Hello,

Our protein labs need a disposable spin filter: a 10 kDa filter that sits in a 2 mL centrifuge tube, concentrates up to 500 µL of protein solution and collects what passes through. We expect to use 1,000,000 a year.

It is spun at up to 10,000 × g in fixed-angle rotors of 40° and 45°. The holes are 11.0 mm across. Tubes for them measure 10.6 to 10.9 mm below the rim, hang by a 12.9 mm rim, and are 39 to 40.6 mm long from rim to tip. As spun, nothing may reach higher than 60 mm above the tip. The empty unit should weigh no more than 3 g.

People forget their spins, so flow must end by itself with 15 to 40 µL of concentrate left, when the unit is loaded as directed. If it has to face one way in the rotor, that must be visible from above. The concentrate is taken out with an ordinary 200 µL pipette tip, up to 3.2 mm across at 16.5 mm above its point. We want to read 50, 75 and 100 µL from outside, within 10 µL.

Nothing may spill during the spin. Afterwards the tube must close so that we can store the filtrate. Gloved hands do all this: no more than 25 N to open anything and 40 N to shut it.

It works at 0 to 40 °C with water and buffers, and may be rinsed with 70% ethanol. Nothing may leach into the sample. It is supplied clean but not sterile, and thrown away after one use.

Our manufacturing partner has a clean-room plastics plant with moulding, extrusion, thermoforming and blow moulding, welding, bonding and printing lines, and a toolroom. It buys in filter media, elastomers, porous plastics and small metal parts.

Regards,
Laboratory supplies

## Design

## What 10,000 × g does to half a millilitre

Acceleration is 98,100 m/s². An insert of about 1.3 g with 0.5 g of sample presses on its support with about 175 N. The whole unit, 2.3 g plus sample, pulls with 2.8 g × 98,100 = 275 N.

At 45° the lower end of the filter lies about 16 mm below the liquid's surface: 1000 × 98,100 × 0.016 = 1.6 MPa, or 16 bar. In a 40° rotor the force lies 50° off the tube's axis, so any floor that must drain has to be steeper than 50°.

## Where the membrane goes

| Choice | Option | At the brief's limits | Result |
|---|---|---|---|
| Membrane | Disc across the foot | 6.6 mm inside the walls, less a 0.6 mm sealed border: 23 mm² | Small, and drains dry |
| | Two upright windows | To leave 0.8 mm of weld beside the recess at the foot, each weld face must lie within 1.3 mm of the axis; land and recess take 1.75 mm a side | No channel left |
| | One upright window | 5 mm wide, 65 mm² | Chosen |
| Sample room | All inside the tube | About 0.45 mL even in a 40.6 mm tube | Too small |
| | Head above the rim | About 0.8 mL | Chosen; needs its own cap |
| Membrane seal | Adhesive | Can leach | Rejected |
| | Clamped gasket | Extra piece; seal depends on weld depth | Rejected |
| | Heat seal | 0.6 mm border, nothing added | Chosen |

The window is in the back of the insert's shank and the scale is on the front. Loaded scale outward, the spin pulls dense protein off the membrane towards the front wall and pocket.

The back of the channel leans 5°. That opens its mouth to 3.25 mm for the 3.2 mm tip. The head's floor and the ramp into the channel slope at 52°, 2° steeper than a 40° rotor needs.

## Stopping before dryness

The pocket floor is 1 mm above the foot. The window begins higher, at a V-shaped sill. When the tilted level falls to the sill, no liquid touches the membrane and flow ends. I estimate 22 µL left at 45° and 25 µL at 40°.

The lowest scale line, read upright, is 2.8 mm above the pocket floor: 2.8 × 7.5 mm² = 21 µL. Lines for 50, 75 and 100 µL are 6.0, 7.7 and 9.3 mm above the foot.

This works one way round only. The cap's ring grips the head, so its strap stays on the scale's side and shows the direction from above.

## Holding a 0.2 mm membrane against 16 bar

The membrane is sealed to a land 0.95 mm thick. A backing plate fills the recess behind it with a 0.6 mm tongue. Filtrate runs down eight grooves in the tongue, 0.3 mm wide at 0.6 mm pitch and open at the foot. Over a groove the membrane bends with 1.6 × 0.3² / (2 × 0.2²) = 1.8 MPa.

The window's load is at most 1.6 MPa × 65 mm² = about 100 N. The plate's weld face is roughly 40 mm², so the weld averages 2.5 MPa if the whole face fuses; its inner edge sees more. The weld carries load but seals nothing.

## Hanging the insert in the tube

The shank is 22.2 mm long, which puts its foot 16.9 mm above the tip. With 480 µL of filtrate at 40°, the high edge of the level is at about 16.4 mm, just below the foot.

The Ø12.3 shoulder rests on the tube's rim: 175 N over about 37 mm² is 5 MPa. The shank has 0.2 mm of play a side. Air leaves through that gap and a 1 × 0.2 mm groove under the shoulder.

At 45° a full load reaches roughly to the cap's plug, so the plug has to seal. Its bead is 0.2 mm larger than the Ø10.1 bore.

## A tube that also stores the filtrate

The tube's lid hangs on a 0.4 mm web. Its plug bead also has 0.2 mm of interference, and a catch hooks 0.3 mm under the flange. A slot above the catch lets it rock free when the thumb tab is lifted. The lid closes only after the insert is out, so it stands open during the spin.

## Pieces and how they are made

At 1,000,000 a year all four plastic pieces are injection moulded.

| Piece | Material | Process and its demands |
|---|---|---|
| Tube with lid | Medical PP, clear; takes folding at the hinge | Moulded with lid flat, then folded warm; 0.5° draft; a pin inside the plug leaves first so the bead can strip |
| Filter body | ABS, clear; stiff, and welds well | Long core and two slides; recess sides slope 6°, as the land leans 5° to the slide's pull |
| Backing plate | ABS, as the body, for the weld | Two-plate mould parted on the weld face; ribs and grooves drafted for the pull |
| Cap with strap and ring | Medical PP; the strap must fold | Moulded flat, with a pin inside the plug, which also forms the vent |
| Membrane | PES, 10 kDa, on nonwoven | Bought die-cut, 6.2 × 15.3 × 0.2 mm |

## Order of assembly

1. Lay the membrane in the body, skin towards the sample, and heat-seal its border.
2. Set the plate's tongue in the recess and weld ultrasonically until the faces meet.
3. Check the seal by air-pressure decay on wetted samples, which are then scrapped, as a dry membrane lets air through.
4. Press the cap's ring over the head with the strap on the scale's side, then fold the cap shut.
5. Drop the insert into the open tube.

## Check against the brief

| Target | Verdict |
|---|---|
| Tube 10.6 to 10.9 mm, rim 12.9, length 39 to 40.6 | Met as drawn: 10.7, 12.9 and 39.1 mm nominal; barrel and length are only 0.1 mm above their lower limits, so the moulder must confirm that he can hold that, or both must be drawn larger |
| 60 mm high as spun | Met: 48.1 mm to the cap, 53.2 mm to the open tube lid, 57.6 mm if the lid swings upright |
| 3 g empty | Met: 2.3 g |
| 500 µL sample | Met: about 0.8 mL below the plug, upright |
| 15 to 40 µL left | To be tested; loaded scale outward with the cap shut, I estimate 22 µL at 45° and 25 µL at 40°, and at most 2 µL more down to 1,000 × g |
| Direction visible from above | Met by the strap, which may sit 10° off the scale's middle; the ring's grip is to be tested |
| 200 µL tip | To be tested; only 0.05 mm clear at the mouth |
| Marks within 10 µL | To be tested; the lines are within 5 µL as worked, but 25 µL takes 1.6 mm at the top, so the other 5 µL is 0.32 mm of level, and meniscus and moulding spread must fit within that |
| 10,000 × g at 0 to 40 °C | To be tested, above all the weld and the web that holds the open tube lid; estimated peaks under the shoulder are 25 MPa, against a yield of about 40 |
| No spilling | To be tested, also through the cap's vent on units knocked over |
| 25 N to open, 40 N to shut | To be tested; estimates 17 and 20 N for the cap, 15 and 25 N for the tube lid |
| Tube closes for storage | Met, once the insert is out |
| Ethanol rinse, nothing leached | To be tested; no adhesive is used |
| 1,000,000 a year | Not shown yet; moulding suits all four plastic pieces, but cavities, cycle times and the pace of sealing and welding have to be worked out |
| Supplied clean, not sterile | Open; clean-room assembly and a closed bag have to be specified |

Weak spots that stay open. The instructions must warn of them, and the laboratories must be asked whether that is enough:

- Loaded the wrong way round, the sample is spun nearly dry. The strap shows the direction but nothing enforces it.
- The tube's shut catch hangs 1.1 mm below the flange, so a shut tube does not seat properly in a rotor.
- Acetone, benzene and chloroform attack the unit. It must not be autoclaved, and a wetted membrane must not dry out.

## Air through the shut cap

Without a vent, the shut cap would let the emptying head fall to about half a bar. Flow would stop some 0.5 mm early at 10,000 × g, with 7 µL more left, and below some 5,000 × g more than 40 µL would stay. The cap therefore has a vent in its middle, which narrows from 0.4 mm inside to 0.3 mm outside. There a full load stays about 5 mm below the cap as it spins.

Surface tension holds water in the vent up to 4 × 0.072 / 0.0003 = 960 Pa. A unit lying on its cap puts at most 29 mm of water on it: 1000 × 9.81 × 0.029 = 280 Pa, so it should not drip. A hard knock presses more, and is to be tested.

A drop left in the vent gives way at the same 960 Pa. Even at 1,000 × g that is 960 / (1000 × 9,810) = 0.1 mm of level, or between 1 and 2 µL.

design.py (build123d, millimetres) builds the pieces and their assembly, and ends with product, the parts list, where each made piece names the folder of its shop programs. Its other words: bodies: what moves as one, the first standing still; joins: how the copies of a body hold; joints: a tree, each at 0 in the pose drawn; after: joints that move first; holds_by: the pair that keeps a setting, or hand, or load; loose: taken away before the rest moves; flexible: thin and springy; stops: copies that meet at the end of a range; order: each copy with the way it comes from, and how far; show: about six seconds of the product at work; stands: false if it is held, hung or bolted down; set: formed after fitting; tube: a soft hose that may be pinched shut; bends: pressed aside as the other moves; limbs: a latch, tab or flap that bends as part of its piece; yearly: how many are made in a year; spec: the ratings, loads, sizes and flows of such a product.

FILE: design.py
"""Centrifugal ultrafilter, 500 uL, 10 kDa, in a 2 mL lid-lock tube."""
from math import cos, pi, radians, sin, tan

from build123d import *


DRAFT = tan(radians(0.5))
LEAD_IN, MOUTH_LEAD, EDGE_R = 0.3, 0.6, 0.3
TICK_W = 0.4
STRAP_W, WEB_T = 4, 0.4  # both living hinges
PLUG_WALL, PLUG_PLAY, BEAD_H, SQUEEZE = 0.4, 0.1, 0.9, 0.2  # both plugs; the bead is SQUEEZE larger than its bore

# Tube: standard 2 mL microcentrifuge tube, for a rotor hole of 11.0
TUBE_H, TUBE_D, TUBE_WALL, FLANGE_D, FLANGE_T = 39.1, 10.7, 0.7, 12.9, 1.2
CONE_H, TIP_D, TIP_R, KNEE_R = 4.6, 3.4, 3.2, 7
NECK_Z = TUBE_H - FLANGE_T
TUBE_MARKS, TUBE_MARK_ARC, TUBE_MARK_DEPTH = (11.4, 19.4, 27.1, 34.6), 46, 0.04  # 0.5, 1, 1.5 and 2 mL

# Tube lid, drawn shut, from the tube's rim
LID_OPEN = 127
HINGE_X, WEB_L, STRAP_T, STRAP_RIB_D = 10.1, 1.5, 0.8, 0.6
HINGE_DROP = FLANGE_T - WEB_T
HINGE_Z, WEB_X = TUBE_H - HINGE_DROP, HINGE_X - WEB_L / 2
LID_T, LID_PLUG_L = 1.4, 4
LID_TAB, LID_HEEL = (9.1, 22, 2), (7.8, 25, 1.2)  # reach, lean of the sides, corner radius
HEEL_X = LID_HEEL[0]
CATCH_H, CATCH_ROOT, CATCH_TIP, CATCH_ARC = 2.3, 0.8, 0.45, 44
CATCH_PLAY, BARB, SLOT_W, SLOT_ARC = 0.1, 0.4, 1, 60  # the slot frees the catch to rock
CATCH_R = FLANGE_D / 2 + CATCH_PLAY
GUSSET_Y, GUSSET_L, GUSSET_H = 1.6, 2, 2.2
LUG_X, LUG_Y, LUG_L, LUG_H, LUG_T = 6.7, 3.1, 1.3, 1.2, 0.7

# Filter body, from its foot
BODY_H, SHANK_L, SHANK_D, BODY_WALL = 30, 22.2, 8.9, 0.95
HEAD_D, BORE_D, COLLAR_D, COLLAR_H = 11.8, 10.1, 12.3, 1.2
RIM_D, RIM_H, GROOVE_D, GROOVE_H, GROOVE_R = 12.1, 1.85, 11.7, 1.3, 0.15  # the cap's ring grips here, so that its strap stays on the scale's side
STOP_D, STOP_H = 12.3, 0.9  # shoulder under the ring
THROAT_Z, FUNNEL = 22.8, tan(radians(52))  # the floors drain in rotors of 40 degrees and more
RAMP_Z, CORNER_R = 17.7, 0.4  # the channel is 3.3 clear at its mouth, for a 200 uL tip
POCKET_Z, POCKET_R = 1, 1
VENT_W, VENT_DEPTH = 1, 0.2
STOP_LINE_Z, SCALE_Z = 3.8, (6, 7.7, 9.3)  # dead stop, 21 uL; 50, 75 and 100 uL
SCALE_ARC, SCALE_GAP, SCALE_DEPTH = 100, 38, 0.08
FOOT_Z = TUBE_H - SHANK_L

# Window, membrane and backing plate, from the weld face, which leans back from the foot's centre
LEAN = 5
RECESS, RECESS_PLAY, LAND_T = 0.8, 0.1, BODY_WALL
WINDOW_W, WINDOW_TOP, WINDOW_R = 5, 16.5, 0.8  # 0.65 cm2 of membrane
SILL_Z = 2.1  # keeps 22 uL in a 45 degree rotor, loaded as instructed with scale and strap outward; less if turned
MEMBRANE_T, BORDER = 0.2, 0.6  # the border is heat-sealed to the land
FACE_H, PLATE_H, PLATE_T, NECK_R = 18.5, 18.2, 1, 1
RIBS, RIB_T, RIB_PITCH, RIB_Z, RIB_W, RIB_R = 7, 1.1, 2.4, 1.6, 5.8, 0.25  # the weld horn bears on the flat round them
DRAINS, DRAIN_W, DRAIN_PITCH = 8, 0.3, 0.6
DIRECTOR_W, DIRECTOR_H, DIRECTOR_OUT = 0.6, 0.3, 1.2  # energy director of the weld
TONGUE_H, TONGUE_TAPER = RECESS - MEMBRANE_T, LEAN + 1
LEANING = Rot(-LEAN, 0, 0)

# Cap, drawn shut, from the body's rim
CAP_D, CAP_T, CAP_TAB, CAP_PLUG_L, CAP_TURN = 12.6, 1.2, (7.8, 24, 3), 1.8, 10
DISH_D, DISH_DEPTH, DIMPLE_D, DIMPLE_DEPTH = 8.8, 0.25, 4.4, 0.1
CAP_VENT_D, CAP_VENT_TAPER = 0.4, 3.4  # narrows to 0.3 at the dimple, where surface tension holds liquid back
RING_D, RING_H = 12.6, 1.1
RING_BORE, RING_LEAD_IN = 11.6, 0.15
RING_Z = -RIM_H - (GROOVE_H + RING_H) / 2
LOOP_Y, LOOP_TOP, LOOP_BOTTOM, LOOP_R = -9.1, 0.5, -2.6, 0.6  # centre line of the folded strap
LOOP_L, LEG_Y, ROOT_Y = LOOP_TOP - LOOP_BOTTOM + (pi - 2) * LOOP_R, LOOP_Y + LOOP_R, -(RING_BORE / 2 + RING_LEAD_IN)
CAP_Z = FOOT_Z + BODY_H


def barrel_r(z):
    return TUBE_D / 2 - (NECK_Z - z) * DRAFT


def bore_r(z):
    return barrel_r(z) - TUBE_WALL


def shank_r(z):
    return SHANK_D / 2 - (SHANK_L - z) * DRAFT


def lid_bore():
    return 2 * bore_r(TUBE_H - LID_PLUG_L + BEAD_H / 2)


def lid_place(opening):
    return Pos(HINGE_X, 0, HINGE_Z) * Rot(0, opening, 0) * Pos(-HINGE_X, 0, HINGE_DROP)


def corner(sketch, x, y):
    return sketch.vertices().sort_by_distance((x, y, 0))[0]


def tick(r, z, depth, start, arc):
    """An engraved line with a round root, from start degrees right of the front."""
    root = (TICK_W ** 2 / 4 + depth ** 2) / (2 * depth)
    with BuildPart() as line:
        with BuildSketch(Plane.XZ), Locations((r - depth + root, z)):
            Circle(root)
        revolve(axis=Axis.Z, revolution_arc=arc)
    return line.part.rotate(Axis.Z, start - 90)


def tab(d, reach, lean, radius):
    """A tab toward +x; its sides leave a circle of d as tangents, leaning in."""
    a = radians(lean)
    x, y, half = d / 2 * sin(a), d / 2 * cos(a), (d / 2 - reach * sin(a)) / cos(a)
    with BuildSketch() as lobe:
        Polygon((0, 0), (x, -y), (reach, -half), (reach, half), (x, y), align=None)
        fillet(lobe.vertices().group_by(Axis.X)[-1], radius)
    return lobe.sketch


def plug(bore, length):
    """A hollow plug under z = 0, with a sealing bead at its end."""
    r, bead, draft = bore / 2 - PLUG_PLAY, (bore + SQUEEZE) / 2, 2 * DRAFT * length
    with BuildPart() as skirt:
        with BuildSketch(Plane.XZ):
            with BuildLine():
                Polyline((r, BEAD_H - length), (r + draft, -LEAD_IN), (bead, 0), (r - PLUG_WALL - draft, 0), (r - PLUG_WALL, -length), (r, -length))
                ThreePointArc((r, -length), (bead, BEAD_H / 2 - length), (r, BEAD_H - length))
            make_face()
        revolve(axis=Axis.Z)
    return skirt.part


def tube_lid():
    with BuildPart() as lid:
        with BuildSketch():  # plate, with thumb tab and heel
            Circle(FLANGE_D / 2)
            add(tab(FLANGE_D, *LID_TAB), rotation=180)
            add(tab(FLANGE_D, *LID_HEEL))
        extrude(amount=LID_T)
        fillet(lid.edges().group_by(Axis.Z)[-1], EDGE_R)
        with BuildSketch():  # slot over the barb
            SlotArc(CenterArc((0, 0), CATCH_R - SLOT_W / 2, 180 - SLOT_ARC / 2, SLOT_ARC), SLOT_W)
        extrude(amount=LID_T, mode=Mode.SUBTRACT)
        add(plug(lid_bore(), LID_PLUG_L))
        with BuildSketch(Plane.XZ.rotated((0, 0, 180 - CATCH_ARC / 2))):  # catch, which hooks under the flange
            with Locations((CATCH_R, 0)):
                Polygon((0, 0), (0, -FLANGE_T), (-BARB, -FLANGE_T - BARB), (0, -CATCH_H), (CATCH_TIP, -CATCH_H), (CATCH_ROOT, 0), align=None)
        revolve(axis=Axis.Z, revolution_arc=CATCH_ARC)
        with BuildSketch(Plane.XZ):  # the lid's half of the strap
            Polygon((HEEL_X, 0), (WEB_X, -HINGE_DROP), (WEB_X, WEB_T - HINGE_DROP), (HEEL_X, STRAP_T), align=None)
            with Locations(((HEEL_X + WEB_X) / 2, -HINGE_DROP / 2)):
                Circle(STRAP_RIB_D / 2)
        extrude(amount=STRAP_W / 2, both=True)
        for side in (-1, 1):
            with BuildSketch(Plane.XZ.offset(side * GUSSET_Y)), Locations((-CATCH_R, 0)):  # gussets: lifting the tab swings the catch free
                Ellipse(GUSSET_L, GUSSET_H)
                Rectangle(2 * GUSSET_L, 2 * GUSSET_H, align=Align.MAX, mode=Mode.INTERSECT)
            extrude(amount=LUG_T / 2, both=True)
            with BuildSketch(Plane.XZ.offset(side * LUG_Y)), Locations((LUG_X, -LUG_H / 2)):  # heel lugs, which straddle the strap behind the flange
                Trapezoid(LUG_L, LUG_H, 85, rotation=180)
            extrude(amount=LUG_T / 2, both=True)
    return lid.part


def make_tube(opening=LID_OPEN):
    """It is moulded with the lid lying flat, at an opening of 180."""
    knee, bent = barrel_r(CONE_H), 180 - opening
    with BuildPart() as tube:
        with BuildSketch(Plane.XZ) as outside:
            Polygon((0, 0), (TIP_D / 2, 0), (knee, CONE_H), (TUBE_D / 2, NECK_Z), (FLANGE_D / 2, NECK_Z), (FLANGE_D / 2, TUBE_H), (0, TUBE_H), align=None)
            fillet(corner(outside, TIP_D / 2, 0), TIP_R)
            fillet(corner(outside, knee, CONE_H), KNEE_R)
            fillet(corner(outside, FLANGE_D / 2, TUBE_H), FLANGE_T / 3)
        revolve(axis=Axis.Z)
        with BuildSketch(Plane.XZ) as inside:
            floor, bend = ((TIP_D - TUBE_WALL) / 2, TUBE_WALL), (bore_r(CONE_H), CONE_H + TUBE_WALL / 3)
            Polygon((0, TUBE_WALL), floor, bend, (bore_r(TUBE_H), TUBE_H - MOUTH_LEAD), (bore_r(TUBE_H) + LEAD_IN, TUBE_H), (0, TUBE_H), align=None)
            fillet(corner(inside, *floor), TIP_R - TUBE_WALL)
            fillet(corner(inside, *bend), KNEE_R - TUBE_WALL)
        revolve(axis=Axis.Z, mode=Mode.SUBTRACT)
        add([tick(barrel_r(z), z, TUBE_MARK_DEPTH, -TUBE_MARK_ARC / 2, TUBE_MARK_ARC) for z in TUBE_MARKS], mode=Mode.SUBTRACT)
        with BuildSketch(Plane.XZ):  # the tube's half of the strap
            Polygon((TUBE_D / 2, NECK_Z), (WEB_X, NECK_Z), (WEB_X, HINGE_Z), (HEEL_X + STRAP_RIB_D, HINGE_Z), (HEEL_X, NECK_Z + STRAP_T), (TUBE_D / 2, NECK_Z + STRAP_T), align=None)
        extrude(amount=STRAP_W / 2, both=True)
        with BuildSketch(Plane.YZ.offset(WEB_X)), Locations((0, HINGE_Z - WEB_T / 2)):  # living hinge
            Rectangle(STRAP_W, WEB_T)
        if bent:
            revolve(axis=Axis((WEB_X, 0, HINGE_Z + WEB_L / 2 / tan(radians(bent / 2))), (0, -1, 0)), revolution_arc=bent)
        else:
            extrude(amount=WEB_L)
        add(lid_place(opening) * tube_lid())
    return tube.part


def window(grow=0):
    """The window's outline on the weld face, grown on all sides. Its sill is a V of 90 degrees."""
    half = WINDOW_W / 2
    with BuildSketch(Plane.XZ) as outline:
        Polygon((0, SILL_Z), (half, SILL_Z + half), (half, WINDOW_TOP), (-half, WINDOW_TOP), (-half, SILL_Z + half), align=None)
        fillet(outline.vertices(), WINDOW_R)
        if grow:
            offset(amount=grow)
    return outline.sketch


def arch(grow):
    """An outline round the window's sides and top, which runs out below the foot."""
    with BuildSketch(Plane.XZ) as outline:
        RectangleRounded(WINDOW_W + 2 * grow, 2 * (WINDOW_TOP + grow), WINDOW_R + grow)
    return outline.sketch


def tongue(depth, play=0):
    """The plate's tongue, or with play the body's recess. Its sloping sides lead the plate to its place."""
    with BuildPart() as block:
        extrude(arch(BORDER + play + TONGUE_H * tan(radians(TONGUE_TAPER))), amount=depth, taper=TONGUE_TAPER)
    return block.part


def sample_room():
    """Head, funnel, channel and pocket: all that the long core forms."""
    throat, pocket = shank_r(THROAT_Z) - BODY_WALL, (shank_r(POCKET_Z) - BODY_WALL, POCKET_Z)
    wall = BORE_D / 2 - (BODY_H - THROAT_Z) * DRAFT
    floor = (wall, THROAT_Z + (wall - throat) * FUNNEL)
    with BuildPart() as room:
        with BuildSketch(Plane.XZ) as profile:
            Polygon((0, POCKET_Z), pocket, (throat, THROAT_Z), floor, (BORE_D / 2, BODY_H - CAP_PLUG_L),
                    (BORE_D / 2, BODY_H - MOUTH_LEAD), (BORE_D / 2 + MOUTH_LEAD / 3, BODY_H), (0, BODY_H), align=None)
            fillet(corner(profile, *pocket), POCKET_R)
            fillet(corner(profile, *floor), BODY_WALL)
        revolve(axis=Axis.Z)
        with BuildSketch(Plane.YZ) as back:  # leaning back of the channel, and the ramp down to it
            foot = -(RECESS + LAND_T) / cos(radians(LEAN))
            y = foot + RAMP_Z * tan(radians(LEAN))
            Polygon((foot, 0), (HEAD_D, 0), (HEAD_D, RAMP_Z + (HEAD_D - y) * FUNNEL), (y, RAMP_Z), align=None)
            fillet(corner(back, y, RAMP_Z), NECK_R)
        extrude(amount=HEAD_D, both=True, mode=Mode.SUBTRACT)
        fillet(room.edges(Select.NEW), CORNER_R)
    return room.part


def body_outside():
    """The filter body before it is cored: all that the two slides form."""
    groove_top = BODY_H - RIM_H
    groove_bottom, collar_top = groove_top - GROOVE_H, SHANK_L + COLLAR_H
    groove = [(GROOVE_D / 2, groove_bottom), (GROOVE_D / 2, groove_top)]
    with BuildPart() as body:
        with BuildSketch(Plane.XZ) as profile:
            Polygon((0, 0), (shank_r(0), 0), (SHANK_D / 2, SHANK_L), (COLLAR_D / 2, SHANK_L), (COLLAR_D / 2, collar_top), (HEAD_D / 2, collar_top + EDGE_R),
                    (HEAD_D / 2, groove_bottom - STOP_H), (STOP_D / 2, groove_bottom - EDGE_R), (STOP_D / 2, groove_bottom), *groove,
                    (RIM_D / 2, groove_top), (RIM_D / 2, BODY_H), (0, BODY_H), align=None)
            chamfer([corner(profile, shank_r(0), 0), corner(profile, RIM_D / 2, BODY_H)], LEAD_IN)
            fillet(corner(profile, SHANK_D / 2, SHANK_L), EDGE_R)
            fillet([corner(profile, *point) for point in groove], GROOVE_R)
        revolve(axis=Axis.Z)
        with BuildSketch(Plane.YZ) as back:  # the back is open for the plate
            y, top = FACE_H * tan(radians(LEAN)), SHANK_L - BODY_WALL / 2
            Polygon((0, 0), (SHANK_D, 0), (SHANK_D, top + EDGE_R), (y + (top - FACE_H) / FUNNEL, top), (y, FACE_H), align=None)
            fillet(corner(back, y, FACE_H), NECK_R)
        extrude(amount=SHANK_D, both=True, mode=Mode.SUBTRACT)
        add(LEANING * tongue(RECESS, RECESS_PLAY), mode=Mode.SUBTRACT)  # its floor is the sealing land
        extrude(LEANING * Pos(0, -RECESS, 0) * window(), amount=LAND_T + RECESS_PLAY, dir=(0, -1, 0), mode=Mode.SUBTRACT)
        with Locations((0, SHANK_D / 2, SHANK_L + VENT_DEPTH)):  # vents the tube under the shoulder
            Box(VENT_W, COLLAR_D, COLLAR_H / 2, align=(Align.CENTER, Align.MIN, Align.MAX), mode=Mode.SUBTRACT)
        add(tick(shank_r(STOP_LINE_Z), STOP_LINE_Z, SCALE_DEPTH, -SCALE_ARC / 2, SCALE_ARC), mode=Mode.SUBTRACT)
        add([tick(shank_r(z), z, SCALE_DEPTH, start, (SCALE_ARC - SCALE_GAP) / 2) for z in SCALE_Z for start in (-SCALE_ARC / 2, SCALE_GAP / 2)], mode=Mode.SUBTRACT)
    return body.part


def make_filter_body():
    with BuildPart() as body:
        add(body_outside())
        add(sample_room(), mode=Mode.SUBTRACT)
    return body.part


def make_membrane():
    with BuildPart() as membrane:
        extrude(window(BORDER), amount=MEMBRANE_T)
    return membrane.part


def make_backing_plate():
    """Its weld face is y = 0."""
    with BuildPart() as plate:
        with BuildSketch(Plane.XZ):  # flange
            Rectangle(SHANK_D, PLATE_H, align=(Align.CENTER, Align.MIN))
        extrude(amount=-PLATE_T, taper=1)
        with BuildSketch(Plane.XZ.offset(-PLATE_T)), Locations((0, RIB_Z)), GridLocations(0, RIB_PITCH, 1, RIBS, align=(Align.CENTER, Align.MIN)):  # ribs
            RectangleRounded(RIB_W, RIB_T, EDGE_R)
        extrude(amount=-SHANK_D / 2, taper=1)
        fillet(plate.edges(Select.LAST).group_by(Axis.Y)[0], RIB_R)
        add(tongue(TONGUE_H))  # backs the membrane and its seal
        with BuildSketch(Plane.XY), Locations((WINDOW_W / 2 + DIRECTOR_OUT, 0)):  # energy director, as moulded: it melts into the play round the tongue, and the faces meet
            Polygon((-DIRECTOR_W / 2, 0), (0, -DIRECTOR_H), (DIRECTOR_W / 2, 0), align=None)
        sweep(path=arch(DIRECTOR_OUT).wire())
        with BuildSketch(Plane.XY), Locations((0, -TONGUE_H)), GridLocations(DRAIN_PITCH, 0, DRAINS, 1):  # drains, open at the foot
            Trapezoid(DRAIN_W, DRAIN_W, 80, align=(Align.CENTER, Align.MIN))
        extrude(amount=WINDOW_TOP, mode=Mode.SUBTRACT)
        add(LEANING.inverse() * Cone(shank_r(0), shank_r(SHANK_L), SHANK_L, align=None, mode=Mode.PRIVATE), mode=Mode.INTERSECT)  # it completes the round shank
        split(bisect_by=Plane.XY.rotated((-1, 0, 0)))  # draft on the tongue's foot
    return plate.part


def tether():
    """The ring that snaps under the body's rim, with its leg of the strap."""
    with BuildPart() as ring:
        with BuildSketch(Plane.XZ) as profile, Locations((RING_BORE / 2, RING_Z)):
            Rectangle((RING_D - RING_BORE) / 2, RING_H, align=Align.MIN)
            chamfer(corner(profile, RING_BORE / 2, RING_Z), RING_LEAD_IN)
        revolve(axis=Axis.Z)
        with BuildSketch(Plane.YZ):
            Polygon((ROOT_Y, RING_Z), (ROOT_Y, RING_Z + STRAP_T), (LEG_Y, LOOP_BOTTOM + WEB_T / 2), (LEG_Y, LOOP_BOTTOM - WEB_T / 2), align=None)
        extrude(amount=STRAP_W / 2, both=True)
    return ring.part


def make_cap(shut=True):
    """It is moulded with the strap flat, fitted by its ring, and then folded shut."""
    with BuildPart() as cap:
        with BuildSketch():  # plate, with its tab
            Circle(CAP_D / 2)
            add(tab(CAP_D, *CAP_TAB), rotation=90)
        extrude(amount=CAP_T)
        fillet(cap.edges().group_by(Axis.Z)[-1], EDGE_R)
        for d, depth, z in ((DISH_D, DISH_DEPTH, CAP_T), (DIMPLE_D, DIMPLE_DEPTH, CAP_T - DISH_DEPTH)):
            with BuildSketch(Plane.XY.offset(z)):
                Circle(d / 2)
            extrude(amount=-depth, taper=45, mode=Mode.SUBTRACT)
        with BuildSketch():  # vent, which lets air into the emptying head
            Circle(CAP_VENT_D / 2)
        extrude(amount=CAP_T, taper=CAP_VENT_TAPER, mode=Mode.SUBTRACT)
        add(plug(BORE_D, CAP_PLUG_L))
        with BuildSketch(Plane.YZ):  # living hinge, and the plate's leg of the strap
            with BuildLine():
                if shut:
                    FilletPolyline((LEG_Y + LOOP_R, LOOP_TOP), (LOOP_Y, LOOP_TOP), (LOOP_Y, LOOP_BOTTOM), (LEG_Y + LOOP_R, LOOP_BOTTOM), radius=LOOP_R)
                else:
                    Line((LEG_Y, LOOP_TOP), (LEG_Y - LOOP_L, LOOP_TOP))
            trace(line_width=WEB_T)
            Polygon((ROOT_Y, CAP_T), (LEG_Y, LOOP_TOP + WEB_T / 2), (LEG_Y, LOOP_TOP - WEB_T / 2), (ROOT_Y, LOOP_TOP - WEB_T / 2), align=None)
        extrude(amount=STRAP_W / 2, both=True)
        add(tether() if shut else Pos(0, 2 * LEG_Y - LOOP_L, LOOP_TOP + LOOP_BOTTOM) * Rot(180, 0, 0) * tether())
    return cap.part


if __name__ == "__main__":
    assembly = Compound(children=[
        Location((0, 0, 0)) * make_tube(),  # Tube-1
        Location((0, 0, FOOT_Z)) * make_filter_body(),  # Filter body-1
        Location((0, 0, FOOT_Z)) * LEANING * Pos(0, -TONGUE_H, 0) * make_membrane(),  # Membrane-1
        Location((0, 0, FOOT_Z)) * LEANING * make_backing_plate(),  # Backing plate-1
        Location((0, 0, CAP_Z), (0, 0, CAP_TURN)) * make_cap(),  # Cap-1
    ])


def on_cap(x, y, z):
    return list(Vector(x, y, CAP_Z + z).rotate(Axis.Z, CAP_TURN))


def on_face(x, y, z):
    return list((Pos(0, 0, FOOT_Z) * LEANING * Pos(x, y, z)).position)


BACK = [0, cos(radians(LEAN)), -sin(radians(LEAN))]
LIFT = 42  # the insert is then clear of the lid's swing
CAP_OPEN, CAP_REST = 180, 140  # moulded flat, the cap springs open and stays clear of the pipette
CAP_GRIP = on_cap(0, CAP_TAB[0] - 1, CAP_T / 2)
LID_GRIP = list((lid_place(LID_OPEN) * Pos(1 - LID_TAB[0], 0, LID_T / 2)).position)
HEAD_GRIP = [HEAD_D / 2, 0, TUBE_H + 3]
product = {
    "name": "Centrifugal filter 500 uL 10 kDa with 2 mL tube",
    "yearly": 1000000,
    "pieces": {
        "Tube": {"folder": "tube", "material": "PP medical", "finish": "clear"},  # moulded flat; its hinge is folded before fitting, by a set step
        "Filter body": {"folder": "filter_body", "material": "ABS", "finish": "clear"},
        "Backing plate": {"folder": "backing_plate", "material": "ABS", "finish": "clear"},
        "Cap": {"folder": "cap", "material": "PP medical", "finish": "clear", "flexible": True, "set": True},  # strap, ring and plug give; folded after fitting
        "Membrane": {"bought": "PES ultrafiltration membrane 10 kDa on nonwoven backing, die-cut 6.2 x 15.3 x 0.2", "material": "PES", "finish": "white plastic", "grams": 0.01},
    },
    "bodies": {"tube": ["Tube-1"], "insert": ["Filter body-1", "Membrane-1", "Backing plate-1", "Cap-1"]},
    "joins": [["Membrane-1", "Filter body-1", "weld"],  # heat seal: a hot die melts the land into the border's pores, all round the window
              ["Backing plate-1", "Filter body-1", "weld"],  # ultrasonic, down to the faces; it carries the pressure and seals nothing
              ["Cap-1", "Filter body-1", "snap"]],  # the tether ring
    "joints": [{"name": "lift", "type": "slide", "on": "tube", "moves": "insert", "at": [0, 0, TUBE_H], "axis": [0, 0, 1], "range": [0, LIFT], "loose": True}],
    "limbs": [
        {"name": "cap", "of": "Cap-1", "box": [[-CAP_D, -CAP_D, -RIM_H], [CAP_D, CAP_D, 2 * CAP_T]], "at": on_cap(0, LOOP_Y - WEB_T / 2, (LOOP_TOP + LOOP_BOTTOM) / 2),
         "axis": [cos(radians(CAP_TURN)), sin(radians(CAP_TURN)), 0], "range": [0, CAP_OPEN], "holds_by": ["cap", "Filter body-1"]},
        {"name": "lid", "of": "Tube-1", "box": [[HINGE_X, -FLANGE_D, NECK_Z - LID_T], [3 * HINGE_X, FLANGE_D, TUBE_H + 2 * HINGE_X]], "at": [HINGE_X, 0, HINGE_Z], "axis": [0, -1, 0],
         "range": [LID_OPEN - 180, LID_OPEN], "after": {"lift": LIFT}, "holds_by": ["lid", "Tube-1"]},  # bead and catch hold it shut; open, it stands on its web
    ],
    "bends": [["Cap-1", "Filter body-1"]],  # the bead is drawn at its free size; the tube's lid is squeezed likewise, within its own piece
    "stops": [{"joint": "lift", "at": 0, "between": ["Filter body-1", "Tube-1"]}, {"joint": "cap", "at": 0, "between": ["cap", "Filter body-1"]},
              {"joint": "lid", "at": LID_OPEN, "between": ["lid", "Tube-1"]}],
    "order": [
        {"group": "insert", "steps": [{"put": ["Filter body-1"]}, {"put": ["Membrane-1"], "from": BACK, "travel": 10},
                                      {"put": ["Backing plate-1"], "from": BACK, "travel": 10},
                                      {"put": ["Cap-1"], "from": [0, 0, 1], "travel": 6}]},  # the ring is pressed on with the cap lying flat
        {"put": ["Tube-1"]},
        {"put": ["@insert"], "from": [0, 0, 1], "travel": LIFT},
    ],
    "show": [{"move": {"cap": CAP_REST}, "seconds": 1}, {"move": {"cap": 0}, "seconds": 1}, {"move": {"lift": LIFT}, "seconds": 1.2},
             {"move": {"lid": LID_OPEN}, "seconds": 1}, {"move": {"lid": 0}, "seconds": 0.8}, {"move": {"lift": 0}, "seconds": 1.2}],
    "stands": False,
    "spec": {
        "grams": 2.3,
        "mates": [["Tube-1", "tube 2"]],
        "wetted": ["Filter body-1", "Membrane-1", "Backing plate-1", "Cap-1", "Tube-1"], "meets": ["water", "ethanol"], "range_c": [0, 40], "rcf": 10000,
        "loads": [{"on": "Filter body-1", "newtons": 175, "way": [0, 0, -1]}, {"in": "Filter body-1", "bar": 16}],  # a full insert at 10,000 x g
        "flows": [{"of": "water", "in": [0, 0, CAP_Z - 3], "out": on_face(0, -RECESS - LAND_T, PLATE_H / 2), "bore": 2},  # sample to the membrane
                  {"of": "water", "in": on_face(DRAIN_PITCH / 2, DRAIN_W / 2 - TONGUE_H, PLATE_H / 2), "out": [0, 0, CONE_H], "bore": 0.4}],  # filtrate to the tube
        "acts": [
            {"act": "snap cap open", "joint": "cap", "from": 0, "to": CAP_OPEN, "grip": "Cap-1", "at": CAP_GRIP, "hold": "Filter body-1", "by": [["cap", "Filter body-1"]],
             "curve": [[0, 0], [1, 17], [3, 14], [7, 3], [10, -0.5], [CAP_REST, 0], [CAP_OPEN, 0.2]], "source": "worked"},
            {"act": "pipette the sample in, or the concentrate out", "mate": "tip 200", "hold": "Tube-1", "by": ["nothing until the tip meets the pocket's floor"],
             "curve": [[0, 0], [BODY_H - POCKET_Z - 0.5, 0], [BODY_H - POCKET_Z, 0.5]], "source": "worked"},
            {"act": "snap cap close", "joint": "cap", "from": CAP_OPEN, "to": 0, "grip": "Cap-1", "at": CAP_GRIP, "hold": "Filter body-1", "by": [["cap", "Filter body-1"]],
             "curve": [[CAP_OPEN, -0.2], [CAP_REST, 0], [10, 0.8], [7, 6], [3, 20], [1, 17], [0, 20]], "source": "worked"},
            {"act": "tube from hole", "mate": "tube 2 hole", "grip": "Tube-1", "at": [0, -FLANGE_D / 2, TUBE_H - FLANGE_T / 2], "hold": "rotor", "by": [],
             "curve": [[0, 0.02], [NECK_Z, 0.02]], "source": "worked"},
            {"act": "lift the insert out", "joint": "lift", "from": 0, "to": LIFT, "grip": "Filter body-1", "at": HEAD_GRIP, "hold": "Tube-1", "by": [],
             "curve": [[0, 0.012], [LIFT, 0.012]], "source": "worked"},
            {"act": "snap cap close, tube lid", "joint": "lid", "from": 0, "to": LID_OPEN, "grip": "Tube-1", "at": LID_GRIP, "hold": "Tube-1", "by": [["lid", "Tube-1"]],
             "curve": [[0, 0], [LID_OPEN - 20, 1], [LID_OPEN - 14, 19], [LID_OPEN - 9, 12], [LID_OPEN - 5, 24], [LID_OPEN - 1, 10], [LID_OPEN, 25]], "source": "worked"},
            {"act": "snap cap open, tube lid", "joint": "lid", "from": LID_OPEN, "to": 0, "grip": "Tube-1", "at": LID_GRIP, "hold": "Tube-1", "by": [["lid", "Tube-1"]],
             "curve": [[LID_OPEN, 0], [LID_OPEN - 2, 15], [LID_OPEN - 6, 12], [LID_OPEN - 14, 9], [LID_OPEN - 20, -0.8], [0, 0]], "source": "worked"},
            {"act": "seat the insert", "joint": "lift", "from": LIFT, "to": 0, "grip": "Filter body-1", "at": HEAD_GRIP, "hold": "Tube-1", "by": [],
             "curve": [[LIFT, -0.012], [0, -0.012]], "source": "worked"},
        ],
    },
}
